Hand-over note, customer visit: roller store and coating line

The customer changes rollers on four machines by hand, two people to a roller, and wants one person to do it. They need a mobile, hand-guided pneumatic manipulator: an arm on a wheeled base that carries the roller's weight while the operator steers it. We expect to build about 60 a year, each for a single customer. The next one will have other rollers, so the gripping end must change without a new arm.

**Load**
- Rollers weigh up to 50 kg, in mixed weights that nobody wants to key in. They are 120 to 175 mm in diameter and 1.2 m long.
- Their faces are ground and must not be marked. Some arrive oiled.
- About 60 lifts a shift.

**Movement**
- Pick up level rollers with their axis anywhere from 200 to 1,250 mm above the floor, 1,700 mm out from the machine's centre at every height.
- Turn a roller upright and stand it on the floor.
- Serve at least 300° around the base.
- Rise and sink no faster than 0.5 m/s.

**Site**
- Level concrete indoors. Ducts run at 3.5 m and nothing may hang from the roof.
- At work it must stand inside a 1.4 m square, without floor bolts. Two people move it between machines, empty.
- Floor covers limit it to 700 kg.
- Dry shop air at 0.6 to 0.7 MPa comes through a 10 mm tube. There is no electricity at these places.

**Safety**
- If the air fails or a tube tears, nothing may fall, and a hanging roller must never be let go.
- It must not tip at full reach with 50 kg and a 200 N push.
- Powered moves need both hands, spaced to ISO 13851. Hand gaps follow ISO 13854.

**Design reasoning**

**What 50 kg at arm's length asks for**

The roller weighs 490 N. The tool that holds it weighs more than the roller, so the arm's own weight counts in every load case. With the roller level, I estimate an overturning moment of 2.8 kN m at the column and 1.2 kN m at the elbow. Upright and swung outward, it adds about 0.3 kN m to both, which the sizes below can bear. Three cases govern: full reach with a push, an upright roller swung outward, and loss of air with a roller hanging.

**Keeping the roller level without a roof rail**

A rail hoist is ruled out. A single boom would tilt the roller through the whole lift, 64° here. I choose a parallelogram: two 1,250 mm bars between mast and head, with pivots 145 mm apart. The head stays upright, and the lift feels the same load wherever the elbow points. A hand-turned forearm of 850 mm and a drop post follow.

The bars swing from 21.5° down to 42.4° up. The roller's axis then moves 1,250 × (sin 21.5° + sin 42.4°) = 1,300 mm, from about 97 to 1,398 mm above the floor. Reach is 2,100 mm with the bars level and 1,889 mm with the roller at 1,250 mm.

At the sealed lift limit the upper bar carries about 2.4 kN m at its mast pivot, from the cylinder and the counterweights together. An 80 x 50 x 4 tube with the boss hole cut out has a section modulus of 15,000 mm³, so bending gives about 160 MPa, and the head's moment adds about 19 MPa of push or pull. Together that is about half of S355's yield; fatigue at the boss's weld has yet to be worked out.

**Floating a roller of unknown weight**

Counterweights alone balance only one load, so air does the variable part. A 160 mm cylinder with a 32 mm rod pulls the tail down, 335 mm behind the pivot. Its rod side has 19,300 mm².

- The empty tool floats at 0.16 MPa.
- A 50 kg roller adds 490 N × 1.25 m = 613 N m. Over a 334 mm lever that is 1.84 kN, or 0.095 MPa more.
- The limit is sealed at 0.29 MPa: 5.6 kN and 1,870 N m.

A 100 mm bore would need 0.70 MPa for the same roller, above the lowest supply. At full lift its pins are only 686 mm apart, so the cylinder is made to order with short caps, 440 mm long.

Two preset pressures would be quicker, but they suit one roller weight. Instead the operator holds the pick knob until the roller floats. At 0.02 MPa/s, with the valves' delays of 1.5 s, a 50 kg roller takes about 6 s to float and 7 s to set down and release, which 60 lifts a shift can bear.

**Standing on four feet, not on bolts**

Four outriggers put the feet 840 mm out on the diagonals. The tipping line is then 840 × cos 45° = 594 mm from the column. Feet under the corners of the 1,000 mm base plate would bring it inside 500 mm and lose most of the margin. More ballast would break the mass limit.

Five steel discs, 81 kg at 675 mm behind the pivot, shift the centre of gravity of the loaded machine, about 715 kg, back by 81 × 675 / 715 = 76 mm. I estimate the remaining margin at 155 mm with the push, and about 112 mm with the roller upright and outward as well, since 0.3 kN m over 7.0 kN takes another 43 mm.

On its feet the machine holds the castors 4 mm off the floor. They are only for wheeling it empty.

**Three joints turned by hand**

Each vertical joint has two opposed taper roller bearings, set by a lock nut. At the slew, 2.8 kN m over about 145 mm between load centres gives 19 kN a bearing. A 30214 has a static rating above 120 kN. The 70 mm spindle sees 2,800 / 33.7 = 83 MPa in 42CrMo4.

Elbow and swivel share one unit with a 45 mm spindle of C45: 1,200 / 8.95 = 134 MPa, or 168 MPa with the roller upright, against a yield of about 275 MPa in normalised bar thick enough for the spindle's 176 mm flange. One set of parts serves both.

The slew's stop is a finger between rubber buffers, which allows 350°. Elbow and swivel turn 320°. Disc brakes park the slew and the elbow at about 135 and 44 N m. The swivel has none.

**Gripping and turning upright**

Two claws, 960 mm apart, close jaws under the roller while a crosshead comes down on it. A level roller therefore lies in the jaws and does not depend on friction. Rubber meets rollers of 105 to 195 mm at all six places.

Upright, only friction holds. The claws press with at least 2.7 kN in all, so twice the roller's weight needs a friction of 981 / 2,700 = 0.36. Dry rubber on steel gives that and oil does not, so oiled rollers stay level. Nothing keeps an oiled one from being tilted, so the beam needs a padded rest under the roller's lower end, in place before the tilt and away before the claws open. How it draws clear at the floor and misses the machine at pick-up, and what its weight takes from the tipping margin, has to be worked out.

With the beam upright, the roller's axis lies 424 mm from the tilt axis. It asks 208 N m, and I estimate 290 N m with the tool's own weight. One 80 mm cylinder at 0.5 MPa gives 2,513 N × 94 mm = 235 N m, which is too little. Two give 470 N m, of which I count on 400, and load the post evenly.

The beam bolts on with four M10 screws, so another customer's gripper needs no new arm.

**When the air goes**

Pilot-operated check valves sit in the ports of the lift, tilt and claw cylinders. The stop button, a failed supply or a torn signal tube vents the manifold. The valves then shut, each powered axis stays where it is, and the brakes go on.

The claws open only after the lift cylinder has been under 0.14 MPa for 1.5 s. That is less than the empty tool needs, so the roller is normally resting on something. The exception is the lift's bottom stop, which carries the arm while a level roller still hangs a few centimetres off the floor. A valve worked by the arm must block the release there; no roller needs setting down so low. Where it sits, and how its tubes run so that a torn one blocks the release too, has to be worked out. Claws that have closed on nothing are sensed and may open with the arm afloat.

The valve that checks for 0.14 MPa sits in the control box and reads the lift through a 4 mm tube. Torn, that tube reads as no pressure, and the place knob could then open the claws on a hanging roller. The valve must sit on the lift cylinder with no tube between, so that a tear can only stop the release signal. Its place there, and the way past it for claws closed on nothing, have to be worked out.

The left hand holds an enabling button that feeds the right hand's knobs, about 269 mm away edge to edge. The hand and elbow of one arm can span that, so a steel collar of 32 mm bore, welded to the control plate, stands 11 mm above the button. I take an elbow's tip as 20 mm in radius: it sinks 20 - √(20² - 16²) = 8 mm into the collar, while a thumb reaches the button.

A 25 mm conduit with twelve tubes loops from the control box to the lower bar, hangs slack at the elbow and runs down the post. Clips hold it on every straight length. Nothing is electric.

**Making sixty a year**

No tooling pays at this number. Most plates are laser cut from S235, tubes sawn, and housings, pins and spindles turned. This shapes the parts: flat outlines, holes across the plate, and welds between square edges. Seats that welding would distort are finished afterwards: the mast foot is bored in the welded mast, and cheeks are reamed in line. Cylinders, valves, bearings, castors, feet and tank are bought.

**Putting it together and keeping it going**

The base comes first, then the column. The mast is set into its bearings on the bench and goes up with them. Bars, head, lift cylinder, forearm and post follow, then tilt drive and claws. The weights go on last, with the tank and box. Slew, elbow and swivel have grease nipples; the bar pivots are packed for life. A lockable valve vents the tank and the control valves before work starts. The lift, tilt and claw cylinders keep their air behind the check valves, so the arm must be lowered or propped first. The brakes press with air from the tank, so they come off when it is vented.

**Check against the brief**

- 50 kg: met; the sealed pressure lifts about 68 kg.
- Mixed weights, 60 lifts a shift: met; at 50 kg the waiting comes to about 13 s a lift, or 13 minutes a shift.
- Rollers 120 to 175 mm, 1.2 m long: met; the rubber in the claws spans 1,033 mm.
- Unmarked faces: the grip is on rubber, though the pads at the jaw tips are polyurethane, with steel screw heads flush in them, which must be sunk deeper; to be tested on ground rollers.
- Heights 200 to 1,250 mm: met, 97 to 1,398 mm.
- Reach 1,700 mm: met, 1,889 mm at the worst height.
- Upright on the floor: within the travel; the grip on dry rollers is to be tested, and oiled ones are missed.
- 300° around: met, 350°.
- 0.5 m/s: throttled to it, with no slack, so the throttles must be set lower; to be tested.
- Under 3.5 m: met, 3,096 mm at full lift.
- 1.4 m square: met on the floor, 1,268 mm over the feet. Higher up, the counterweights swing out to about 800 mm from the column, and at full lift they come down to 1,623 mm, head height. A guard has to be worked out, and the customer asked about the swing.
- 700 kg: the parts add up to about 665 kg without the end rest and the rod lock; to be weighed with both. A 50 kg roller brings it to about 715 kg, over the limit if the covers bear it at work; that is still to be asked.
- Two people moving it: to be tested.
- Air supply, no electricity: met on pressure, as the lift takes at most 0.29 MPa, the tilt 0.5 MPa and the claws the full 0.6 MPa supplied. The flow through the 10 mm tube for a rise at full speed has to be worked out.
- Never letting go of a hanging roller: missed at the lift's bottom stop, where the claws can open a few centimetres above the floor, with an oiled roller turned upright, which can slip out, and with the lift's pressure-reading tube torn, which lets the claws open at any height.
- Loss of air: to be tested port by port. No brake backs up the lift's check valve, so a leaking seal would let the arm creep. The lift rod needs a spring-applied lock, held off by air, for the full 5.6 kN; its room at full lift has to be worked out. It must stay on, and block the claws' release, until the cylinder carries the arm again.
- Tipping: to be tested. The upright roller is the thin case.
- ISO 13851 spacing: 269 mm against the 260 mm that keeps one hand from working both controls; working them with a hand and an elbow is still to be tested. Spacing alone would take 550 mm, so the enabling button has a collar against elbows.
- ISO 13854: laid out for 100 mm between handle and far claw; to be gauged through the full tilt, with the end rest fitted. Missed between the two bars: their gap closes from 65 mm to 145 × cos 42.4° - 80 = 27 mm at full lift, where a hand needs 100 mm. They need a cover, which isn't in the model yet.
- Other grippers: met, by the four M10 screws; the 0.16 and 0.14 MPa must be reset to the new tool's weight.

**Not yet fit to hang a roller from**

The end rest, the release block, the rod lock and the move of the pressure-reading valve to the lift cylinder are not yet in the model that follows. All four hold up its release: without them a roller can fall or sink.

design.py (build123d, millimetres) builds the pieces and their assembly, and ends with product, the parts list, where each made piece names the folder of its shop programs. Its other words: bodies: what moves as one, the first standing still; joins: how the copies of a body hold; joints: a tree, each at 0 in the pose drawn; stops: copies that meet at the end of a range; loops: pins that close a linkage; cables: drawn only; order: each copy with the way it comes from, and how far; show: about six seconds of the product at work; carries: the load of its use; yearly: how many are made in a year; spec: the ratings, loads, sizes and flows of such a product; drives: what moves each axis; tools: tool points with their payload; tolerances: datums, sizes and fits that matter, by piece. Part 1 of 5:

FILE: design.py
"""Mobile pneumatic roller handling manipulator: column, parallelogram arm, forearm, drop post and a tilting beam with two claws."""

import functools
import math

from build123d import *


SLEW_POSE = -15  # the arm points along -x of the mast
DROOP = 17.7  # of the bars below level
ELBOW_POSE = -57
SWIVEL_POSE = 69

# Threads: coarse pitch and clearance hole
PITCH = {4: 0.7, 5: 0.8, 6: 1, 8: 1.25, 10: 1.5, 12: 1.75, 16: 2, 20: 2.5}
CLEAR = {4: 4.5, 5: 5.5, 6: 6.6, 8: 9, 10: 11, 12: 13.5, 16: 17.5, 20: 21}
WELD_GAP = 0.2  # round a pipe or boss that is welded in
SEAT_PLAY, BORE_GRIP = 0.02, 0.03  # a spindle slides into its cones, since the load turns with it; a cup or dowel is pressed into its bore
SEAL_LEAD_SLOPE = 20  # of the cone that leads a collar into its lip seal

# Base; it stands on 10 degrees with the rated load at full reach
BASE_W, BASE_T, BASE_TOP = 1000, 20, 152
CORNERS = (45, 135, 225, 315)
OUTRIGGER_W, OUTRIGGER_FROM, OUTRIGGER_TO = 50, 530, 870  # along the diagonal
OUTRIGGER_SCREWS, FOOT_AT = (560, 645), 840
FOOT_D, FOOT_STUD_TOP, FOOT_BALL_Z = 80, 196, 19
CASTOR_AT, CASTOR_HOLES = 445, (60, 80)
CASTOR_D, CASTOR_W, CASTOR_H, CASTOR_TRAIL, CASTOR_PLATE_T = 100, 40, 128, 38, 5
CASTORS = {(-1, -1): 10, (-1, 1): 0, (1, -1): 190, (1, 1): 180}  # corner: how its fork stands
PUSH_X, PUSH_W, PUSH_H, PUSH_D, PUSH_WALL, PUSH_BEND = 455, 504, 508, 32, 3, 56
PUSH_PAD_W, PUSH_PAD_T, PUSH_PAD_HOLES = 84, 8, 60

# Column
PIPE_D, PIPE_WALL = 159, 8
COLUMN_FOOT_W, COLUMN_FOOT_T, COLUMN_SCREW_GRID, COLUMN_JACK_GRID = 500, 20, 225, 198
COLUMN_L = 690
GUSSET_T, GUSSET_H, GUSSET_TOP_W, GUSSET_HEEL, GUSSET_TOE, GUSSET_ARCH = 15, 288, 26, 148, 232, 158
COLUMN_FLANGE_D, COLUMN_FLANGE_T, COLUMN_PCD, COLUMN_BOLTS, COLUMN_PHASE = 250, 15, 210, 8, 15
SLEW_Z = BASE_TOP + COLUMN_FOOT_T + COLUMN_L + COLUMN_FLANGE_T  # where the flanges meet

# Slew unit; heights from the flanges' joint
SLEW_BEARING = (70, 125, 26.25, 24)  # 30214: bore, outside, width, cone's width
SLEW_NUT = (92, 12, 98, 1.5, 2)  # KM14 and MB14: nut's diameter and height, washer's diameter and thickness, pitch
SLEW_TAB = (8, 3.5)  # the MB14's inner tab, DIN 5406: width, and depth in the spindle
SLEW_SPIGOT_D, SLEW_SPIGOT_L, SLEW_SPIGOT_PLAY, SLEW_HOUSING_H, SLEW_WAIST_D = 142, 5, 0.6, 165, 113
SLEW_CUPS = (28, 123)  # shoulders for the lower and upper outer ring
SLEW_COLLAR_D, SLEW_SEAL_W, SLEW_SEAL_LEAD, SLEW_THREAD_L, SLEW_TIP = 90, 12, 7, 20, -16
SLEW_NIPPLE_Z, SLEW_NIPPLE_AT = 75, 35
SLEW_DISC_D, SLEW_DISC_BORE, DISC_T, SLEW_DISC_PCD = 290, 110, 6, 142
MAST_FOOT_Z, MAST_FOOT_H, MAST_FOOT_LIP, SHRINK = 175, 80, 8, 0.09
MAST_PLUG_D = 138  # enters the pipe at its smallest bore; the foot is welded in a jig and bored afterwards
TAB_PLAY, TAB_SLOT_R, TAB_SLOT_SHORT = (2, 0.5), 2, 2  # the groove is so much wider and deeper than the tab, and ends so far before the thread does

# Slew stop, behind the column: a finger stands between two rubber buffers and reaches up through the disc to a rib on the mast
SLEW_STOP_AT, BUFFER_BOX, BUFFER_L, BUFFER_DROP = 75, (30, 50, 3), 80, 2  # the box: outward, across, wall; it ends BUFFER_DROP under the disc
STOP_FINGER_T, STOP_FINGER_W, STOP_FINGER_FROM, STOP_FINGER_UP, STOP_FINGER_GIVE = 8, 23, 92, 18, 12  # above the disc it begins at STOP_FINGER_FROM
STOP_NOSE_L, STOP_NOSE_LIFT = 6, 3  # the finger's nose reaches over the disc, so that it cannot drop out of its box
STOP_LUG_T, STOP_LUG_TO, STOP_LUG_LIFT = 8, 110, 2
BUFFER_W = (BUFFER_BOX[1] - STOP_FINGER_T) / 2 - BUFFER_BOX[2]
BUFFER_R = (PIPE_D + BUFFER_BOX[0]) / 2

# Mast; heights from the floor
MAST_PIPE_Z, MAST_PIPE_L = SLEW_Z + MAST_FOOT_Z + MAST_FOOT_LIP, 822
MAST_PLATE_W, MAST_PLATE_T, MAST_BOLT_GRID = 200, 15, 164
MAST_TOP = MAST_PIPE_Z + MAST_PIPE_L + MAST_PLATE_T
CHEEK_Z = MAST_TOP + MAST_PLATE_T
CHEEK_W, CHEEK_H, CHEEK_T, CHEEK_GAP = 190, 463, 15, 90
CHEEK_STAYS = [(x, 435) for x in (-68, 0, 68)]
PIVOT_Z, BAR_SPACING = 2193, 145
SHELF_Z, SHELF_T, SHELF_W, SHELF_TO = 1235, 12, 120, 340
SHELF_GUSSET_TO, SHELF_GUSSET_H, SHELF_GUSSET_NOSE = 320, 120, 22
SADDLE_W, SADDLE_TO, SADDLE_T = 110, 90, 8
BOX_SADDLES, TANK_SADDLES = (1520, 1712), (1550, 1700)

# Brakes, for parking: rubber on the bright discs, at a friction of 0.7, holds 135 N m at the slew and 44 N m at the elbow
PAD_H, LINING_T, PAD_LIFT, BRAKE_PLATE_T = 7.5, 3, 2, 8
PAD_SET = 0.2  # the fixed pad is screwed up to so near the disc and locked; it can be set 3 mm either way
SLEW_PAD, ELBOW_PAD = (28, 10, 22), (24, 8, 9)  # diameter, thread, thread's length
SLEW_BRAKE = (63, 75, 38, 60, 20, 6)  # bore, body's width and height, screws apart, rod, screw
ELBOW_BRAKE = (40, 52, 44, 40, 16, 5)
BRAKE_STROKE = 5
SLEW_PAD_R, CALIPER_Z, CALIPER_W, CALIPER_T, CALIPER_TO = 128, 1083, 80, 10, 178
CALIPER_BLOCK_T, CALIPER_BLOCK_H, CALIPER_SCREWS, CALIPER_JAW_FROM, CALIPER_JAW_T = 25, 52, 40, 115, 10
ELBOW_PAD_R, ELBOW_BRACKET_W, ELBOW_BRACKET_TO = 106, 54, 134

# Parallelogram
BAR_L, BAR_W, BAR_H, BAR_WALL = 1250, 50, 80, 4
UPPER_BAR_ENDS, LOWER_BAR_ENDS = (-BAR_L - 45, 250), (-BAR_L - 36, 45)
BAR_CLIPS, CLIP_OFF = (-390, -925), 10.5
BOSS_D, BOSS_L, BOSS_WAIST_D = 62, 74, 46
PIVOT_BEARING = (25, 52, 16.25, 15)  # 30205, back to back, packed with grease for life
COLLAR_D, COLLAR_T, COLLAR_PLAY = 51.4, 7, 0.1  # a collar closes each mouth of a boss; its nose is faced to COLLAR_PLAY from the cheek
PIVOT_SEAL, SEAL_GROOVE = (48, 2.5), (47.6, 3.2)  # the collar's O-ring, bore and cord; its groove, diameter and width
SLEEVE_BAND = (45, 20)  # centres the sleeve in the boss's waist until the pin is in
PIVOT_CUPS = BOSS_L / 2 - COLLAR_T - PIVOT_BEARING[2]  # the shoulders, from the boss's middle
PIN_D, PIN_PLAY, PIN_END_PLAY, PIN_THREAD_L, PIN_LEAD = 25, 0.04, 0.4, 18, 1.5
PIN_CAP_D, PIN_CAP_T, SPACER_D, SPACER_BORE = 35, 5, 32, 25.2
STAY_D = 20
TAIL_T, TAIL_FROM, LEVER, WEIGHT_AT, TAIL_STAYS = 8, 45, 335, 675, (275, 500)
LEVER_RISE = 8  # the rod end's pin lies so far above the tail's axis, which evens out the balance to 46 N over the lift
WEIGHT_D, WEIGHT_T = 230, 50
HEAD_W, HEAD_T, HEAD_GAP, HEAD_DROP = 130, 12, 76, 128  # HEAD_DROP: lower pin above the flange
HEAD_SHOULDER, HEAD_CROWN, HEAD_CROWN_W, HEAD_FRONT_T = 203, 315, 62, 10
HEAD_STAYS = (HEAD_DROP - 74, HEAD_DROP + BAR_SPACING / 2)
HEAD_NOTCH_X, HEAD_NOTCH_W = 70, 60  # lets the lower bar pass at full lift

# Lift cylinder, 160 bore, made to order with short caps
LIFT_BORE, LIFT_STROKE, LIFT_ROD_D, LIFT_L, LIFT_CAP_W, LIFT_CAP_H, LIFT_GRID = 160, 350, 32, 440, 180, 35, 140
CLEVIS_X, CLEVIS_Z, LUG_R = 280, 1288, 26
SHELF_LUG_W, LIFT_LUG_W, LIFT_LUG_H, LIFT_LUG_T, LIFT_FOOT_T = 96, 112, 53, 15, 12
LOWEST = 21.5  # droop of the bars with the rod fully out
BIG_ROD_END = (25, 24, 31, 22, 60, 43, 94, 42, 36)  # bore, thread, ball's and eye's width, eye, ball, length, thread's length, flats
SMALL_ROD_END = (20, 20, 25, 18, 46, 35, 77, 33, 30)
BUSH = (25, 28, 16.5, 35, 1.5)  # bore, outside, length, flange, flange's thickness
BUSH_PLAY, FORK_PLAY = 0.2, 0.6  # beside a bush's flange: at a screwed bracket, and in a welded fork

# Swivel unit, used at the elbow and at the forearm's tip; depths from the housing's top face
UNIT_BEARING = (45, 85, 20.75, 19)  # 30209
UNIT_NUT = (65, 10, 69, 1.25, 1.5)  # KM9 and MB9
UNIT_TAB = (6, 2.5)
FLANGE_D, FLANGE_T, FLANGE_PCD = 176, 12, 156
FLANGE_BOLTS, FLANGE_JACKS = (0, 60, 120, 180, 240, 300), (30, 90, 270, 330)
UNIT_D, UNIT_H, UNIT_WAIST_D, UNIT_CUPS = 110, 100, 74, (36, 69)
UNIT_GAP, UNIT_FLANGE_T, UNIT_COLLAR_D, UNIT_SEAL_W, UNIT_SEAL_LEAD, UNIT_TIP, UNIT_THREAD_L = 2, 14, 60, 8, 5.5, 4, 15
UNIT_L = UNIT_H + UNIT_GAP + UNIT_FLANGE_T
PILOT_D, PILOT_L, SPIGOT_L, SPIGOT_PLAY = 40, 9, 3, 0.2
UNIT_NIPPLE_AT, UNIT_NIPPLE_DEEP, GREASE_WAY_D = 90, 8, 3  # in the flange's rim; the grease enters above the upper bearing
STOP_BLOCK_T, STOP_BLOCK_TO, STOP_BLOCK_Z, STOP_BLOCK_H = 8, 78, 36, 50  # a rib on the housing
STOP_PAD_W, STOP_PAD_H, STOP_PAD_T = 20, 36, 8  # rubber on both its flanks
STOP_POST_D, STOP_POST_H, STOP_POST_R = 24, 52, 70  # screwed on the spindle's flange
ELBOW_DISC_D = 236
WRIST_HOUSING_TURN, WRIST_SPINDLE_TURN = -120, 75  # the swivel's travel is centred on the conduit's slack

# Forearm and post
TUBE, TUBE_WALL, TUBE_CAP_W, TUBE_CAP_T = 60, 4, 54, 3
FOREARM_L, FOREARM_OVER, FOREARM_CLIPS = 850, 52, (0, -305, -600)
POST_L, TILT_UP = 630, 35  # the tilt axis lies TILT_UP above the post's end
POST_CLIPS, OUTLET_Z, OUTLET_SCREWS = (465, 290), 192, 74  # from here on, heights are from the tilt axis
TILT_BOSS_D, TILT_STOP_Y, STOP_EAR_Z, STOP_EAR_W, STOP_EAR_T, STOP_EAR_TO = 45, -80, 75, 50, 15, -98
STRIKER_W, STRIKER_T = 40, 8  # spreads the stop screw's force over the cross bar's wall
THRUST_PIN_D, THRUST_PIN_L = 12, 20  # takes the tilt cylinders' thrust from the cross plate into the post
CROSS_PLATE_W, CROSS_PLATE_H, CLAMP_T, POST_CLAMP_W, POST_CLAMP_GRID = 308, 92, 10, 100, (76, 68)
TOOL_BORE, TOOL_ROD_D, TOOL_CAP_W, TOOL_CAP_H, TOOL_GRID = 80, 25, 94, 25, 70  # tie-rod cylinders of the SC80 series
TOOL_SPIGOT_D, TOOL_SPIGOT_L, TOOL_RIB_W, TOOL_DEAD_L = 47, 21, 15, 107  # the body is TOOL_DEAD_L longer than the stroke
TILT_X, TILT_STROKE, TILT_FACE_Z = 78, 200, 224
TILT_BODY_L = TOOL_DEAD_L + TILT_STROKE
TRUNNION_Z, TRUNNION_W, TRUNNION_H, BRACKET_T, BRACKET_R, BRACKET_SCREWS = 375, 110, 34, 15, 25, 68
TILT_PIN = (110, 89)  # the rod end's pin, behind and above the tilt axis
LEVER_T, LEVER_GAP, LEVER_W, LEVER_R, CROSS_BAR_DROP = 15, 32, 72, 33, 56
TILT_PIN_D = 20
BEAM_PLATE_W, BEAM_PLATE_D, BEAM_PLATE_T, BEAM_PAD_T, BEAM_SCREW_GRID = 226, 170, 10, 8, (190, 134)
BEAM_L, CLAMP_W, CLAMP_GRID = 850, 94, (74, 70)
BEAM_Z = -CROSS_BAR_DROP - TUBE - BEAM_PLATE_T - BEAM_PAD_T - TUBE / 2

# Handle: the bars lie 100 mm or more from the far claw, and the enabling button 260 mm or more from the knobs (ISO 13854, ISO 13851)
HANDLE_ARM_Z, HANDLE_ARM_L, HANDLE_Y = 130, 410, 387
LOOP_D, LOOP_WALL, LOOP_BEND, LOOP_X, LOOP_DEPTH, LOOP_LEAN, LOOP_GAP = 16, 3, 40, (-365, 110), 335, 46, 1
STATION_H, STATION_D, STATION_GAP, STATION_DOWN, STATION_SCREWS, STATION_THREAD_L = 120, 55, 65, 165, 100, 15  # STATION_GAP: from the loop's leg
STATION_W = {"left": 140, "right": 65}
CONTROL_PLATE_T, BUTTON_D, STOP_BUTTON_D = 4, 22, 40
BUTTON_COLLAR = (38, 32, 20)  # outside, bore, height; it stands 11 mm above the enabling button, which keeps elbows off
CONTROLS = {  # from a station's middle, with x toward the other station
    "left": {"Push button": [(-48, 0)], "Brake knob": [(-4, 0)], "Stop button": [(42, 0)]},
    "right": {"Control knob": [(0, 22), (0, -22)]},
}
BUNDLE_D, LINK_BUNDLE_D = 14, 11  # the sleeved tubes from the post to the right station, and on to the left one

# Claws; heights from the beam's underside
CLAW_Y, CLAW_PLATE_T, CLAW_CLAMP_AT = 480, 12, 115
CLAW_STROKE, CLAW_OUT = 35, 28  # CLAW_OUT: how far the rod stands out as drawn
CLAW_BODY_L = TOOL_DEAD_L + CLAW_STROKE
CHEEK_NOTCH = (38, 10)  # clears the cylinder's spigot
JAW_PIVOT, LINK_TOP, LINK_FOOT = (42, -48), (67, -94), (32, -128)
CLAW_CHEEK_T, CLAW_CHEEK_GAP, CLAW_ARCH, JAW_T, JAW_GAP, EYE_R = 10, 32, -34, 8, 53, 15
JAW_KNEE_OUT, JAW_KNEE_IN, JAW_STAY = (95, -112), (52, -118), (53, -164)  # from the jaw's pivot
FINGER_L, FINGER_SLOPE, FINGER_TIP_W = 150, 20, 17
TIP_L, TIP_T, JAW_PAD_T, JAW_PAD_SCREWS, JAW_STAY_D = 36, 12, 6, 28, 12
STRIP_L, STRIP_LIP_T, STRIP_LIP_H = 56, 2, 6  # a rubber channel carries the pad's face on up each finger, past where the rollers touch
CLAW_PIN_D, CLAW_BUSH_D, LINK_R, LINK_SLEEVE_L = 12, 14, 12, 31.4
CROSSHEAD_Z, CROSSHEAD_W, CROSSHEAD_T, CROSSHEAD_SOLE, CROSSHEAD_HUB, CROSSHEAD_EYE_R = -163, 110, 30, 12, 24, 11
CROSSHEAD_HOLES, SOLE_PAD_L, SOLE_PAD_T = 88, 60, 4  # the rubber under the crosshead
BEAM_BLOCK_Y, BEAM_BLOCK_SCREWS = -165, 106
SENSOR_W, SENSOR_L, SENSOR_OUT, SENSOR_Z = 22, 30, 18, 50  # behind the near cylinder; on only in the stroke's last millimetre, it tells that the claws have shut on nothing
CIRCLIP = {12: (11.5, 1, 3.3), 20: (19, 1.2, 4)}  # DIN 471: groove, thickness, lug
CIRCLIP_PLAY, PIN_NOSE = 0.3, 2.5

# Control box, tank and filter set
BOX_W, BOX_H, BOX_DEPTH, BOX_T, BOX_R, BOX_Z, BOX_CORNER_GAP = 330, 416, 147, 1.5, 1.5, 1616, 0.4
DOOR_H, DOOR_DEPTH, DOOR_GAP = 420, 18, 2
HINGE = (-BOX_W / 2 + 10, BOX_DEPTH + DOOR_GAP + DOOR_DEPTH / 2)
HINGE_EAR_R, HINGE_NECK, HINGE_NOTCH, HINGE_D = 6, (14, 30), 3.5, 4
LOCK_AT, LOCK_D, TOGGLE_AT, TOGGLE_D = (123, -4), 19, (83, -48), 12
KEEPER = (22, 50, 3)
BOX_PLATE_W, BOX_PLATE_H, BOX_SCREW_GRID = 260, 300, (220, 260)
PANEL_W, PANEL_H, PANEL_T, PANEL_LIFT = 280, 350, 4, 6
CONDUIT_D, CONDUIT_AT, CONDUIT_THREAD = 25, (-128, 72), 32
FLOOR_HOLES, FLOOR_HOLE_D = [(-55, 72), (-30, 110), (16, 92), (86, 118), (-88, 108), (50, 100)], 16
# valves on the panel: width, length and height, screws apart, sockets (x, y, tube), and where they stand
REGULATOR = ((44, 76, 45), 92, {"in": (-12, -24, 6), "out": (12, -24, 4)}, [(-78, 90), (-13, 90)])
PILOT_TANK = ((52, 80, 58), 96, {"in": (-12, -24, 4), "out": (12, -24, 4)}, [(58, 92)])
SHUTTLE = ((22, 44, 20), 56, {"open": (0, 14, 4), "out": (0, 0, 4), "sensor": (0, -14, 4)}, [(108, 78)])
BYPASS = ((18, 50, 27), 72, {"branch": (0, 16.5, 4), "pilot": (0, 5.5, 4), "in": (0, -5.5, 4), "out": (0, -16.5, 4)}, [(130, 78)])
DUMP_VALVE = ((56, 40, 50), 54, {"in": (16, -8, 10), "out": (-16, -8, 10), "pilot": (-16, 12, 4), "trip": (4, 12, 4), "brake": (20, 12, 4)}, [(70, -140)])
MANIFOLD = ((124, 26, 25), 40, {k: (-50 + 20 * k, 0, d) for k, d in enumerate((10, 6, 6, 6, 6, 10))}, [(-34, -145)])
SPOOL, SPOOL_SPOTS = ((27, 104, 35), 118), [[(-112 + 32 * k, -32)] for k in range(8)]
SELECTOR = (*SPOOL, {"empty": (0, 40, 4), "out": (0, 15, 4), "load": (0, -10, 4), "pilot": (0, -40, 4)}, SPOOL_SPOTS[0])
LIFT_VALVE = (*SPOOL, {"pick": (-6, 40, 4), "grip": (6, 40, 4), "in": (0, 20, 4), "out": (0, 0, 4), "place": (-6, -40, 4), "release": (6, -40, 4)}, SPOOL_SPOTS[1])
TILT_VALVE = (*SPOOL, {"raise": (0, 40, 4), "tilt": (0, 20, 6), "in": (0, 0, 6), "level": (0, -20, 6), "lower": (0, -40, 4)}, SPOOL_SPOTS[2])
CLAW_VALVE = (*SPOOL, {"grip": (0, 40, 4), "close": (0, 20, 6), "in": (0, 0, 6), "open": (-6, -20, 6), "opened": (7, -20, 4), "release": (0, -40, 4)}, SPOOL_SPOTS[3])
DELAY = (*SPOOL, {"in": (0, 20, 4), "out": (0, -20, 4)}, SPOOL_SPOTS[4])
INTERLOCK = (*SPOOL, {"pilot": (0, 40, 4), "in": (0, 10, 4), "out": (0, -20, 4)}, SPOOL_SPOTS[5])
TRIP_VALVE = (*SPOOL, {"out": (0, 20, 4), "in": (0, -20, 4)}, SPOOL_SPOTS[6])
BRAKE_VALVE = (*SPOOL, {"pilot": (0, 40, 4), "slew": (0, 20, 4), "elbow": (0, 0, 4), "in": (0, -20, 4)}, SPOOL_SPOTS[7])
VALVES = {
    "Precision regulator": REGULATOR, "Pilot tank": PILOT_TANK, "Shuttle valve": SHUTTLE, "Dump valve": DUMP_VALVE, "Manifold": MANIFOLD,
    "Selector valve": SELECTOR, "Lift valve": LIFT_VALVE, "Tilt valve": TILT_VALVE, "Claw valve": CLAW_VALVE, "Delay valve": DELAY,
    "Interlock valve": INTERLOCK, "Bypass valve": BYPASS, "Trip valve": TRIP_VALVE, "Brake valve": BRAKE_VALVE,
}
TANK_D, TANK_H, TANK_Y, TANK_Z, TANK_SCREW_GRID = 159, 325, 190, 1465, (190, 150)
TANK_PLATE_W, TANK_PLATE_H, TANK_PLATE_Z, FILTER_EAR_TO = 220, 210, 1625, -186
FILTER_X, FILTER_Z, FILTER_PITCH, FILTER_SCREWS = -149, 1678, 53, [(14, 36), (38, 36)]
VALVE_FOOT_T, PORT_DOWN, GLAND_H = 3, 7.5, 22  # a valve's fixing foot; a compact cylinder's port below its top
CLIP_AXIS_H, CLIP_SCREW_OFF, CLIP_LEG_T = 15.3, 21, 2.2
RIVET_NUT_HOLE, RIVET_NUT_HEAD, RIVET_NUT_T, RIVET_NUT_DEEP, RIVET_NUT_THREAD_L = 9, 13, 1.5, 16.5, 6.5  # M6
WASHERS = {10: (20, 10.5, 2), 16: (30, 17, 3)}  # ISO 7089: outside, bore, thickness
WASHER_T = WASHERS[10][2]

UP = (Align.CENTER, Align.CENTER, Align.MIN)
DOWN = (Align.CENTER, Align.CENTER, Align.MAX)


def sin(angle):
    return math.sin(math.radians(angle))


def cos(angle):
    return math.cos(math.radians(angle))


def polar(radius, *angles):
    return [(radius * cos(a), radius * sin(a)) for a in angles]


def grid(x, y):
    return [(i * x / 2, j * y / 2) for i in (-1, 1) for j in (-1, 1)]


def tail_pin(droop):
    """Where the rod end's pin lies behind the mast's axis and above the floor."""
    return LEVER * cos(droop) - LEVER_RISE * sin(droop), PIVOT_Z + LEVER * sin(droop) + LEVER_RISE * cos(droop)


def lift_length(droop):
    """From the lift cylinder's clevis pin to its rod end's pin."""
    return math.dist((CLEVIS_X, CLEVIS_Z), tail_pin(droop))


def lift_angle(length):
    """At the upper pivot, between the clevis pin and the rod end's pin, when they are so far apart."""
    lever, frame = math.hypot(LEVER, LEVER_RISE), math.hypot(CLEVIS_X, PIVOT_Z - CLEVIS_Z)
    return math.degrees(math.acos((lever**2 + frame**2 - length**2) / (2 * lever * frame)))


LIFT_OUT = LIFT_STROKE - lift_length(LOWEST) + lift_length(DROOP)  # how far the rod stands out as drawn
LIFT_REAR = LIFT_LUG_H + LIFT_FOOT_T  # the cylinder's rear face above its pin
LIFT_EYE = lift_length(DROOP) - LIFT_REAR
LIFT_LUG_GAP = HEAD_GAP - 2 * (FORK_PLAY + BUSH[4] + LIFT_LUG_T)
SLEEVE_L = BOSS_L - 2 * (COLLAR_T + PIVOT_BEARING[3])  # faced to the measured pair of bearings, which sets their play
LEVER_INNER_GAP = 2 * (TILT_X - LEVER_GAP / 2 - LEVER_T)
LEVER_OUTER_GAP = 2 * (TILT_X + LEVER_GAP / 2)
TILT_BOSS_L = LEVER_INNER_GAP - 2 * (FORK_PLAY + BUSH[4])
BRACKET_OFF = TRUNNION_W / 2 + BUSH_PLAY + BUSH[4] + BRACKET_T / 2  # from a tilt cylinder's axis to its brackets
BRACKET_REACH = TILT_PIN[0] - TUBE / 2 - CLAMP_T
LINK_L = math.dist(LINK_TOP, LINK_FOOT)
JAW_LINK = (LINK_TOP[0] - JAW_PIVOT[0], LINK_TOP[1] - JAW_PIVOT[1])
JAW_TIP = (JAW_KNEE_IN[0] - FINGER_L * sin(FINGER_SLOPE), JAW_KNEE_IN[1] - FINGER_L * cos(FINGER_SLOPE))
COLUMN_SCREWS = [(i * COLUMN_SCREW_GRID, j * COLUMN_SCREW_GRID) for i in (-1, 0, 1) for j in (-1, 0, 1) if i or j]
COLUMN_BOLT_SPOTS = polar(COLUMN_PCD / 2, *(COLUMN_PHASE + 360 * k / COLUMN_BOLTS for k in range(COLUMN_BOLTS)))
CASTOR_SCREWS = [(i * CASTOR_AT + x, j * CASTOR_AT + y) for i, j in CASTORS for x, y in grid(*CASTOR_HOLES)]
PUSH_SCREWS = [(PUSH_X + x, side * PUSH_W / 2 + y) for side in (-1, 1) for x, y in grid(PUSH_PAD_HOLES, PUSH_PAD_HOLES)]
OUTRIGGER_SPOTS = [spot for r in OUTRIGGER_SCREWS for spot in polar(r, *CORNERS)]
DISC_SCREWS = polar(SLEW_DISC_PCD / 2, *range(0, 360, 60))
CALIPER_SPOTS = [(CALIPER_TO - CALIPER_BLOCK_T / 2, side * CALIPER_SCREWS / 2) for side in (-1, 1)]
VALVE_SCREWS = [(x, y + side * apart / 2) for _, apart, _, spots in VALVES.values() for x, y in spots for side in (-1, 1)]
STATION_X = {side: STATION_GAP + width / 2 for side, width in STATION_W.items()}  # a station's middle, from the loop's leg


# Features


def holes(d, spots):
    """Through holes along z."""
    with Locations(*spots):
        Hole(d / 2)


def blind_thread(d, depth, *places):
    """Tapped holes down from each place, with the tap drill's run-on and point."""
    core, deep = (d - PITCH[d]) / 2, depth + 2 * PITCH[d]
    with Locations(*places):
        Cylinder(d / 2, depth, align=DOWN, mode=Mode.SUBTRACT)
        Cylinder(core, deep, align=DOWN, mode=Mode.SUBTRACT)
        with Locations((0, 0, -deep)):
            Cone(0, core, 0.6 * core, align=DOWN, mode=Mode.SUBTRACT)


def wall_hole(d, depth, *places):
    """Holes down from each place, through one wall."""
    with Locations(*places):
        Cylinder(d / 2, 2 * depth, mode=Mode.SUBTRACT)


def countersunk(d, z, spots):
    """Holes for ISO 10642 screws, sunk from the face at z."""
    with Locations(*[(x, y, z) for x, y in spots]):
        CounterSinkHole(CLEAR[d] / 2, 1.12 * d, counter_sink_angle=90)


def step(d, z0, z1, mode=Mode.ADD):
    """A round step of a turned piece, or with SUBTRACT of its bore."""
    with Locations((0, 0, min(z0, z1))):
        Cylinder(d / 2, abs(z1 - z0), align=UP, mode=mode)


def seal_lead(d, z, length):
    """The cone at the end of a collar that enters a lip seal; it runs from z over the length, which is negative if downward."""
    with Locations(Pos(0, 0, z) * Rot(0 if length > 0 else 180, 0, 0)):
        Cone(d / 2 - round(abs(length) * sin(SEAL_LEAD_SLOPE) / cos(SEAL_LEAD_SLOPE), 1), d / 2, abs(length), align=UP)


def rims(part, *spots):
    """The circular edges about the z axis at each (diameter, z)."""
    rounds = part.edges().filter_by(GeomType.CIRCLE)
    return [e for e in rounds for d, z in spots if abs(2 * e.radius - d) < 0.01 and (e.arc_center - Vector(0, 0, z)).length < 0.01]


def tangent(point, centre, radius, side):
    """Where a line from the point touches the circle."""
    dx, dy = point[0] - centre[0], point[1] - centre[1]
    angle = math.atan2(dy, dx) + side * math.acos(radius / math.hypot(dx, dy))
    return centre[0] + radius * math.cos(angle), centre[1] + radius * math.sin(angle)


def outline(*points, mode=Mode.ADD):
    """A polygon through the points, whichever way round they run."""
    area = sum(a[0] * b[1] - a[1] * b[0] for a, b in zip(points, points[1:] + points[:1]))
    Polygon(*(points if area > 0 else points[::-1]), align=None, mode=mode)


def radial(angle, radius, z):
    """A place on a round face, with its z pointing outward."""
    return Rot(0, 0, angle) * Pos(radius, 0, z) * Rot(0, 90, 0)


FLIP = Rot(180, 0, 0)


# Families of made pieces


def flat(width, length, thickness, radius, d=0, spots=()):
    """A rectangular plate with one size of hole."""
    with BuildPart() as plate:
        with BuildSketch():
            RectangleRounded(width, length, radius)
        extrude(amount=thickness)
        if spots:
            holes(d, spots)
    return plate.part


def ring(d, bore, length, edge=0.5):
    with BuildPart() as part:
        step(d, 0, length)
        Hole(bore / 2)
        if edge:
            chamfer(rims(part, (d, 0), (d, length)), edge)
    return part.part


def box_tube(start, end, width=TUBE, height=TUBE, wall=TUBE_WALL):
    """A cold-formed hollow section along x."""
    with BuildPart() as tube:
        with BuildSketch(Plane.YZ.offset(start)):
            RectangleRounded(width, height, 2 * wall)
            RectangleRounded(width - 2 * wall, height - 2 * wall, wall, mode=Mode.SUBTRACT)
        extrude(amount=end - start)
    return tube.part


def lug(base, height, radius, thickness, bore):
    """A tapered lug: its eye is the origin, its base lies at y = -height."""
    left, right = (-base / 2, -height), (base / 2, -height)
    with BuildPart() as part:
        with BuildSketch():
            outline(left, right, tangent(right, (0, 0), radius, 1), tangent(left, (0, 0), radius, -1))
            Circle(radius)
        extrude(amount=thickness)
        Hole(bore / 2)
    return part.part


def capped_pin(span):
    """A pivot pin, tapped at both ends for the screws of its caps."""
    half, d = (span - PIN_END_PLAY) / 2, PIN_D - PIN_PLAY
    with BuildPart() as pin:
        step(d, -half, half)
        chamfer(rims(pin, (d, -half), (d, half)), PIN_LEAD)
        blind_thread(10, PIN_THREAD_L, Pos(0, 0, half), Pos(0, 0, -half) * FLIP)
    return pin.part


def clipped_pin(size, span):
    """A pin with a DIN 471 groove outside each end of the span."""
    groove, clip, _ = CIRCLIP[size]
    inner, d = span / 2 + CIRCLIP_PLAY, size - PIN_PLAY
    half = inner + clip + 0.1 + PIN_NOSE
    with BuildPart() as pin:
        step(d, -half, half)
        chamfer(rims(pin, (d, -half), (d, half)), 0.5)
        for side in (-1, 1):
            step(size, side * inner, side * (half - PIN_NOSE), Mode.SUBTRACT)
            step(groove, side * inner, side * (half - PIN_NOSE))
    return pin.part


def stay(d, length, thread, depth):
    """A distance piece between two plates, tapped from both ends, or right through if depth is 0."""
    with BuildPart() as part:
        step(d, -length / 2, length / 2)
        chamfer(rims(part, (d, -length / 2), (d, length / 2)), 0.5)
        if depth:
            blind_thread(thread, depth, Pos(0, 0, length / 2), Pos(0, 0, -length / 2) * FLIP)
        else:
            Hole(thread / 2)
    return part.part


def tab_slot(d, tab, tip, end):
    """The groove along a spindle's thread for the lock washer's tab."""
    width, deep = tab[0] + TAB_PLAY[0], tab[1] + TAB_PLAY[1]
    with BuildSketch(Plane.XY.offset(tip)) as groove:
        with Locations((d / 2, 0)):
            RectangleRounded(2 * deep, width, TAB_SLOT_R)
    extrude(groove.sketch, amount=end - tip, mode=Mode.SUBTRACT)


# Base and column


def make_base_plate():
    with BuildPart() as plate:
        with BuildSketch():
            RectangleRounded(BASE_W, BASE_W, 5)
        extrude(amount=BASE_T)
        holes(16, COLUMN_SCREWS + OUTRIGGER_SPOTS)
        holes(8, CASTOR_SCREWS + PUSH_SCREWS)
    return plate.part


def make_outrigger():
    with BuildPart() as bar:
        with BuildSketch(Plane.YZ.offset(OUTRIGGER_FROM)):
            RectangleRounded(OUTRIGGER_W, OUTRIGGER_W, 2)
        extrude(amount=OUTRIGGER_TO - OUTRIGGER_FROM)
        holes(CLEAR[16], [(x, 0) for x in OUTRIGGER_SCREWS])
        holes(16, [(FOOT_AT, 0)])
    return bar.part


def make_push_handle():
    with BuildPart() as handle:
        with BuildLine(Plane.YZ) as path:
            FilletPolyline((-PUSH_W / 2, 0), (-PUSH_W / 2, PUSH_H), (PUSH_W / 2, PUSH_H), (PUSH_W / 2, 0), radius=PUSH_BEND)
        with BuildSketch(Plane((0, -PUSH_W / 2, 0))):
            Circle(PUSH_D / 2)
            Circle(PUSH_D / 2 - PUSH_WALL, mode=Mode.SUBTRACT)
        sweep(path=path.line)
    return handle.part


def make_push_handle_pad():
    with BuildPart() as pad:
        add(flat(PUSH_PAD_W, PUSH_PAD_W, PUSH_PAD_T, 5, CLEAR[8], grid(PUSH_PAD_HOLES, PUSH_PAD_HOLES)))
        Hole(5)  # vents the tube
    return pad.part


def make_column_foot():
    with BuildPart() as plate:
        add(flat(COLUMN_FOOT_W, COLUMN_FOOT_W, COLUMN_FOOT_T, 5, CLEAR[16], COLUMN_SCREWS))
        holes(12, grid(2 * COLUMN_JACK_GRID, 2 * COLUMN_JACK_GRID))
        Hole(20)  # vent
    return plate.part


def make_column_pipe():
    return ring(PIPE_D, PIPE_D - 2 * PIPE_WALL, COLUMN_L, 0)


def make_column_gusset():
    wall = PIPE_D / 2
    with BuildPart() as gusset:
        with BuildSketch():
            outline((GUSSET_HEEL, 0), (GUSSET_TOE, 0), (wall + GUSSET_TOP_W, GUSSET_H), (wall, GUSSET_H), (wall, GUSSET_ARCH))
        extrude(amount=GUSSET_T)
    return gusset.part


def pipe_flange(bore):
    with BuildPart() as flange:
        step(COLUMN_FLANGE_D, 0, COLUMN_FLANGE_T)
        Hole(bore / 2)
        holes(CLEAR[12], COLUMN_BOLT_SPOTS)
    return flange.part


def make_column_flange():
    """It lies on the pipe's end, and its bore centres the slew housing."""
    return pipe_flange(SLEW_SPIGOT_D + SLEW_SPIGOT_PLAY)


# Slew unit


def make_slew_flange():
    return pipe_flange(PIPE_D + 2 * WELD_GAP)


def make_slew_housing():
    seat = SLEW_BEARING[1] - BORE_GRIP
    with BuildPart() as housing:
        step(SLEW_SPIGOT_D, -SLEW_SPIGOT_L, 0)
        step(PIPE_D, 0, SLEW_HOUSING_H)
        Hole(SLEW_WAIST_D / 2)
        step(seat, -SLEW_SPIGOT_L, SLEW_CUPS[0], Mode.SUBTRACT)
        step(seat, SLEW_CUPS[1], SLEW_HOUSING_H, Mode.SUBTRACT)
        chamfer(rims(housing, (seat, -SLEW_SPIGOT_L), (seat, SLEW_HOUSING_H), (SLEW_SPIGOT_D, -SLEW_SPIGOT_L)), 1)
        blind_thread(6, 12, *[Pos(x, y, SLEW_HOUSING_H) for x, y in DISC_SCREWS])
        wall_hole(6, 26, radial(SLEW_NIPPLE_AT, PIPE_D / 2, SLEW_NIPPLE_Z))
    return housing.part


def make_slew_spindle():
    d, shoulder, top = SLEW_BEARING[0], SLEW_CUPS[1] + SLEW_BEARING[2], MAST_FOOT_Z + MAST_FOOT_H - 2
    with BuildPart() as spindle:
        step(d - SEAT_PLAY, SLEW_TIP, shoulder)
        seal_lead(SLEW_COLLAR_D, shoulder, SLEW_SEAL_LEAD)
        step(SLEW_COLLAR_D, shoulder + SLEW_SEAL_LEAD, MAST_FOOT_Z)
        step(d + SHRINK, MAST_FOOT_Z, top)
        chamfer(rims(spindle, (d - SEAT_PLAY, SLEW_TIP), (d + SHRINK, top), (SLEW_COLLAR_D, MAST_FOOT_Z)), 1.5)
        tab_slot(d, SLEW_TAB, SLEW_TIP, SLEW_TIP + SLEW_THREAD_L - TAB_SLOT_SHORT)
    return spindle.part


def make_slew_disc():
    with BuildPart() as disc:
        step(SLEW_DISC_D, 0, DISC_T)
        Hole(SLEW_DISC_BORE / 2)
        countersunk(6, DISC_T, DISC_SCREWS)
        with BuildSketch():  # the stop finger's window
            with PolarLocations(BUFFER_R, 1, SLEW_STOP_AT):
                RectangleRounded(STOP_FINGER_W + 4, STOP_FINGER_T + 2 * STOP_FINGER_GIVE, 2)
        extrude(amount=DISC_T, mode=Mode.SUBTRACT)
    return disc.part


def make_buffer_box():
    return box_tube(0, BUFFER_L, BUFFER_BOX[1], BUFFER_BOX[0], BUFFER_BOX[2])


def make_slew_buffer():
    with BuildPart() as buffer:
        Box(BUFFER_W, BUFFER_W, BUFFER_L, align=DOWN)
    return buffer.part


def make_stop_finger():
    """x runs outward from the mast's axis, and y up from the disc's top face."""
    inner, outer, low = BUFFER_R - STOP_FINGER_W / 2, BUFFER_R + STOP_FINGER_W / 2, -DISC_T - BUFFER_DROP - BUFFER_L
    nose = [(outer, STOP_NOSE_LIFT), (outer + STOP_NOSE_L, STOP_NOSE_LIFT), (outer + STOP_NOSE_L, STOP_FINGER_UP)]
    with BuildPart() as finger:
        with BuildSketch():
            outline((inner, low), (outer, low), *nose, (STOP_FINGER_FROM, STOP_FINGER_UP), (STOP_FINGER_FROM, 0), (inner, -DISC_T))
        extrude(amount=STOP_FINGER_T)
    return finger.part


# Mast


def make_mast_foot():
    plug, bore = MAST_PLUG_D, SLEW_BEARING[0]
    with BuildPart() as foot:
        step(PIPE_D, 0, MAST_FOOT_LIP)
        step(plug, MAST_FOOT_LIP, MAST_FOOT_H)
        Hole(bore / 2)
        chamfer(rims(foot, (plug, MAST_FOOT_H), (bore, 0), (bore, MAST_FOOT_H)), 1)
    return foot.part


def make_mast_pipe():
    return ring(PIPE_D, PIPE_D - 2 * PIPE_WALL, MAST_PIPE_L, 0)


def make_mast_plate():
    with BuildPart() as plate:
        add(flat(MAST_PLATE_W, MAST_PLATE_W, MAST_PLATE_T, 3, CLEAR[12], grid(MAST_BOLT_GRID, MAST_BOLT_GRID)))
        Hole(8)  # vent
    return plate.part


def make_mast_cheek():
    with BuildPart() as cheek:
        with BuildSketch():
            Rectangle(CHEEK_W, CHEEK_H, align=(Align.CENTER, Align.MIN))
        extrude(amount=CHEEK_T)
        holes(PIN_D, [(0, PIVOT_Z - CHEEK_Z), (0, PIVOT_Z - BAR_SPACING - CHEEK_Z)])
        holes(CLEAR[10], CHEEK_STAYS)
    return cheek.part


def make_mast_stay():
    return stay(STAY_D, CHEEK_GAP, 10, 20)


def saddled(width, reach, thickness):
    """A plate that is cut round the mast pipe and reaches out along x."""
    with BuildPart() as plate:
        with BuildSketch():
            Rectangle(reach, width, align=(Align.MIN, Align.CENTER))
            Circle(PIPE_D / 2 + WELD_GAP, mode=Mode.SUBTRACT)
        extrude(amount=thickness)
    return plate.part


def make_shelf():
    return saddled(SHELF_W, SHELF_TO, SHELF_T)


def make_saddle():
    return saddled(SADDLE_W, SADDLE_TO, SADDLE_T)


def make_shelf_gusset():
    with BuildPart() as gusset:
        with BuildSketch():
            outline((PIPE_D / 2, 0), (PIPE_D / 2, -SHELF_GUSSET_H), (SHELF_GUSSET_TO, -SHELF_GUSSET_NOSE), (SHELF_GUSSET_TO, 0))
        extrude(amount=SHELF_T)
    return gusset.part


def make_shelf_lug():
    return lug(SHELF_LUG_W, CLEVIS_Z - SHELF_Z - SHELF_T, LUG_R, HEAD_T, PIN_D)


def make_box_plate():
    return flat(BOX_PLATE_W, BOX_PLATE_H, SADDLE_T, 5, 8, grid(*BOX_SCREW_GRID))


def make_tank_plate():
    with BuildPart() as plate:
        with BuildSketch() as face:
            Rectangle(TANK_PLATE_W, TANK_PLATE_H)
            with Locations((0, TANK_PLATE_H / 2)):
                Rectangle(-FILTER_EAR_TO, 70, align=(Align.MAX, Align.MAX))
            fillet(face.vertices(), 5)
        extrude(amount=SADDLE_T)
        holes(8, grid(*TANK_SCREW_GRID))
        holes(5, [(FILTER_X + x, FILTER_Z - TANK_PLATE_Z + y) for x, y in FILTER_SCREWS])
    return plate.part


def make_caliper_plate():
    _, _, _, apart, rod, screw = SLEW_BRAKE
    with BuildPart() as plate:
        add(saddled(CALIPER_W, CALIPER_TO, CALIPER_T))
        holes(rod + 2, [(SLEW_PAD_R, 0)])
        holes(screw, [(SLEW_PAD_R + x, y) for x, y in grid(apart, apart)])
        holes(8, CALIPER_SPOTS)
    return plate.part


def make_caliper_block():
    with BuildPart() as block:
        with Locations((CALIPER_SPOTS[0][0], 0)):
            Box(CALIPER_BLOCK_T, CALIPER_W, CALIPER_BLOCK_H, align=UP)
        holes(CLEAR[8], CALIPER_SPOTS)
    return block.part


def make_caliper_jaw():
    with BuildPart() as jaw:
        with BuildSketch():
            with Locations(((CALIPER_JAW_FROM + CALIPER_TO) / 2, 0)):
                RectangleRounded(CALIPER_TO - CALIPER_JAW_FROM, CALIPER_W, 3)
        extrude(amount=CALIPER_JAW_T)
        holes(CLEAR[8], CALIPER_SPOTS)
        holes(SLEW_PAD[1], [(SLEW_PAD_R, 0)])
    return jaw.part


def make_stop_lug():
    """A rib under the caliper plate."""
    with BuildPart() as part:
        Box(STOP_LUG_TO - PIPE_D / 2, CALIPER_Z - SLEW_Z - SLEW_HOUSING_H - DISC_T - STOP_LUG_LIFT, STOP_LUG_T, align=(Align.MIN, Align.MAX, Align.MIN))
    return part.part


# Parallelogram


def bar(ends, clips=()):
    """A parallelogram bar; its pivot at the mast is the origin."""
    with BuildPart() as tube:
        add(box_tube(*ends, BAR_W, BAR_H, BAR_WALL))
        wall_hole(BOSS_D + 2 * WELD_GAP, BAR_W, *[Pos(x, 0, 0) * Rot(90, 0, 0) for x in (0, -BAR_L)])
        for x in clips:
            wall_hole(RIVET_NUT_HOLE, BAR_WALL + 1, Pos(x, CLIP_OFF, -BAR_H / 2))
    return tube.part


def make_upper_bar():
    return bar(UPPER_BAR_ENDS)


def make_lower_bar():
    return bar(LOWER_BAR_ENDS, BAR_CLIPS)


def make_bar_boss():
    seat, half = PIVOT_BEARING[1] - BORE_GRIP, BOSS_L / 2
    with BuildPart() as boss:
        step(BOSS_D, -half, half)
        Hole(BOSS_WAIST_D / 2)
        for side in (-1, 1):
            step(seat, side * half, side * PIVOT_CUPS, Mode.SUBTRACT)
        chamfer(rims(boss, (seat, -half), (seat, half), (BOSS_D, -half), (BOSS_D, half)), 0.8)
    return boss.part


def make_tail_plate():
    with BuildPart() as plate:
        with BuildSketch():
            with Locations((TAIL_FROM, 0)):
                Rectangle(WEIGHT_AT - TAIL_FROM, BAR_H, align=(Align.MIN, Align.CENTER))
            with Locations((WEIGHT_AT, 0)):
                Circle(BAR_H / 2)
        extrude(amount=TAIL_T)
        holes(PIN_D, [(LEVER, LEVER_RISE)])
        holes(CLEAR[10], [(x, 0) for x in TAIL_STAYS])
        holes(CLEAR[20], [(WEIGHT_AT, 0)])
    return plate.part


def make_tail_stay():
    return stay(STAY_D, BAR_W, 10, 0)


def make_weight():
    return ring(WEIGHT_D, CLEAR[20], WEIGHT_T, 1.5)


def make_mast_pin():
    return capped_pin(CHEEK_GAP + 2 * CHEEK_T)


def make_head_pin():
    return capped_pin(HEAD_GAP + 2 * HEAD_T)


def make_tail_pin():
    return capped_pin(BAR_W + 2 * TAIL_T)


def make_pin_cap():
    return ring(PIN_CAP_D, CLEAR[10], PIN_CAP_T, 0.8)


def make_bearing_sleeve():
    (band, width), half = SLEEVE_BAND, SLEEVE_L / 2
    with BuildPart() as sleeve:
        step(SPACER_D, -half, half)
        step(band, -width / 2, width / 2)
        Hole(SPACER_BORE / 2)
        chamfer(rims(sleeve, (SPACER_D, -half), (SPACER_D, half), (band, -width / 2), (band, width / 2), (SPACER_BORE, -half), (SPACER_BORE, half)), 0.5)
    return sleeve.part


def pivot_collar(gap):
    """It bears on a bearing's inner ring at z = 0, and its nose reaches out to the cheek."""
    (root, width), nose = SEAL_GROOVE, COLLAR_T + (gap - BOSS_L) / 2 - COLLAR_PLAY
    with BuildPart() as collar:
        step(COLLAR_D, 0, COLLAR_T)
        step(COLLAR_D, (COLLAR_T - width) / 2, (COLLAR_T + width) / 2, Mode.SUBTRACT)
        step(root, 0, COLLAR_T)
        step(SPACER_D, COLLAR_T, nose)
        Hole(SPACER_BORE / 2)
        chamfer(rims(collar, (COLLAR_D, 0), (COLLAR_D, COLLAR_T), (SPACER_D, nose), (SPACER_BORE, 0), (SPACER_BORE, nose)), 0.5)
    return collar.part


def make_mast_collar():
    return pivot_collar(CHEEK_GAP)


def make_head_collar():
    return pivot_collar(HEAD_GAP)


def make_tail_spacer():
    return ring(SPACER_D - 2, SPACER_BORE, (BAR_W - BIG_ROD_END[2]) / 2, 0.3)


def make_lift_foot():
    return flat(LIFT_CAP_W, LIFT_CAP_W, LIFT_FOOT_T, 5, CLEAR[16], grid(LIFT_GRID, LIFT_GRID))


def make_lift_lug():
    return lug(LIFT_LUG_W, LIFT_LUG_H, LUG_R, LIFT_LUG_T, BUSH[1])


def make_head_cheek():
    half, crown = HEAD_W / 2, HEAD_CROWN_W / 2
    with BuildPart() as cheek:
        with BuildSketch() as face:
            outline((-half, 0), (half, 0), (half, HEAD_SHOULDER), (crown, HEAD_CROWN), (-crown, HEAD_CROWN), (-half, HEAD_SHOULDER))
            fillet(face.vertices().group_by(Axis.Y)[-1], 10)
        extrude(amount=HEAD_T)
        holes(PIN_D, [(0, HEAD_DROP), (0, HEAD_DROP + BAR_SPACING)])
        holes(CLEAR[10], [(0, y) for y in HEAD_STAYS])
    return cheek.part


def make_head_front():
    with BuildPart() as plate:
        Box(HEAD_GAP, HEAD_SHOULDER, HEAD_FRONT_T, align=(Align.CENTER, Align.MIN, Align.MIN))
    return plate.part


def make_head_stay():
    return stay(STAY_D, HEAD_GAP, 10, 20)


# Swivel units and their flanges


def spigot_flange():
    """A flange that closes a swivel housing; its spigot enters the bearing bore."""
    spigot = UNIT_BEARING[1] - SPIGOT_PLAY
    with BuildPart() as flange:
        step(FLANGE_D, 0, FLANGE_T)
        step(spigot, -SPIGOT_L, 0)
        chamfer(rims(flange, (spigot, -SPIGOT_L), (FLANGE_D, FLANGE_T)), 0.8)
    return flange.part


def forearm_holes():
    """Five bolts, a tapped hole where the tube covers the sixth, and four jack screws."""
    holes(CLEAR[10], polar(FLANGE_PCD / 2, *(a for a in FLANGE_BOLTS if a != 180)))
    holes(10, polar(FLANGE_PCD / 2, 180))
    holes(8, polar(FLANGE_PCD / 2, *FLANGE_JACKS))


def make_head_flange():
    with BuildPart() as flange:
        add(spigot_flange())
        holes(CLEAR[10], polar(FLANGE_PCD / 2, *FLANGE_BOLTS[1:]))
        with BuildSketch():
            with Locations((HEAD_NOTCH_X, 0)):
                RectangleRounded(FLANGE_D / 2, HEAD_NOTCH_W, 9, align=(Align.MIN, Align.CENTER))
        extrude(amount=FLANGE_T, mode=Mode.SUBTRACT)
    return flange.part


def make_tip_flange():
    with BuildPart() as flange:
        add(spigot_flange())
        forearm_holes()
    return flange.part


def make_root_flange():
    with BuildPart() as flange:
        step(FLANGE_D, 0, FLANGE_T)
        Hole(PILOT_D / 2 + SPIGOT_PLAY)
        forearm_holes()
    return flange.part

def make_post_flange():
    with BuildPart() as flange:
        step(FLANGE_D, 0, FLANGE_T)
        Hole(PILOT_D / 2 + SPIGOT_PLAY)
        holes(CLEAR[10], polar(FLANGE_PCD / 2, *FLANGE_BOLTS))
    return flange.part


def make_elbow_disc():
    with BuildPart() as disc:
        step(ELBOW_DISC_D, 0, DISC_T)
        Hole(PILOT_D / 2 + SPIGOT_PLAY)
        holes(CLEAR[10], polar(FLANGE_PCD / 2, *FLANGE_BOLTS))
    return disc.part


UNIT_NIPPLE = radial(UNIT_NIPPLE_AT, FLANGE_D / 2, -FLANGE_T / 2)


def make_swivel_housing():
    seat = UNIT_BEARING[1] - BORE_GRIP
    with BuildPart() as housing:
        step(FLANGE_D, 0, -FLANGE_T)
        step(UNIT_D, -FLANGE_T, -UNIT_H)
        Hole(UNIT_WAIST_D / 2)
        step(seat, 0, -UNIT_CUPS[0], Mode.SUBTRACT)
        step(seat, -UNIT_CUPS[1], -UNIT_H, Mode.SUBTRACT)
        chamfer(rims(housing, (seat, 0), (seat, -UNIT_H), (FLANGE_D, 0), (FLANGE_D, -FLANGE_T)), 1)
        holes(CLEAR[10], polar(FLANGE_PCD / 2, *FLANGE_BOLTS))
        blind_thread(6, UNIT_NIPPLE_DEEP, UNIT_NIPPLE)
        wall_hole(GREASE_WAY_D, (FLANGE_D - seat) / 2 + 1, UNIT_NIPPLE)
    return housing.part


def make_swivel_spindle():
    d, face, shoulder = UNIT_BEARING[0], -UNIT_H - UNIT_GAP, -UNIT_CUPS[1] - UNIT_BEARING[2]
    with BuildPart() as spindle:
        step(PILOT_D, -UNIT_L - PILOT_L, -UNIT_L)
        step(FLANGE_D, -UNIT_L, face)
        step(UNIT_COLLAR_D, face, shoulder - UNIT_SEAL_LEAD)
        seal_lead(UNIT_COLLAR_D, shoulder, -UNIT_SEAL_LEAD)
        step(d - SEAT_PLAY, shoulder, -UNIT_TIP)
        chamfer(rims(spindle, (d - SEAT_PLAY, -UNIT_TIP), (PILOT_D, -UNIT_L - PILOT_L), (FLANGE_D, face)), 1)
        holes(CLEAR[10], polar(FLANGE_PCD / 2, *FLANGE_BOLTS))
        holes(12, [(0, STOP_POST_R)])
        tab_slot(d, UNIT_TAB, -UNIT_TIP, TAB_SLOT_SHORT - UNIT_TIP - UNIT_THREAD_L)
    return spindle.part


def make_stop_block():
    with BuildPart() as block:
        Box(STOP_BLOCK_TO - UNIT_D / 2, STOP_BLOCK_H, STOP_BLOCK_T, align=(Align.MIN, Align.MAX, Align.MIN))
    return block.part


def make_stop_pad():
    with BuildPart() as pad:
        Box(STOP_PAD_W, STOP_PAD_H, STOP_PAD_T, align=UP)
    return pad.part


def make_stop_post():
    return ring(STOP_POST_D, CLEAR[12], STOP_POST_H)


def make_elbow_brake_plate():
    _, _, _, apart, _, screw = ELBOW_BRAKE
    with BuildPart() as plate:
        with BuildSketch():
            with Locations((UNIT_D / 2, 0)):
                RectangleRounded(ELBOW_BRACKET_TO - UNIT_D / 2, ELBOW_BRACKET_W, 3, align=(Align.MIN, Align.CENTER))
        extrude(amount=BRAKE_PLATE_T)
        holes(screw, [(ELBOW_PAD_R + x, y) for x, y in grid(apart, apart)])
    return plate.part


# Forearm, post and handle


def make_forearm():
    with BuildPart() as tube:
        add(box_tube(-FOREARM_L - FOREARM_OVER, FOREARM_OVER))
        wall_hole(RIVET_NUT_HOLE, TUBE_WALL + 1, *[Pos(x, CLIP_OFF, -TUBE / 2) for x in FOREARM_CLIPS])
    return tube.part
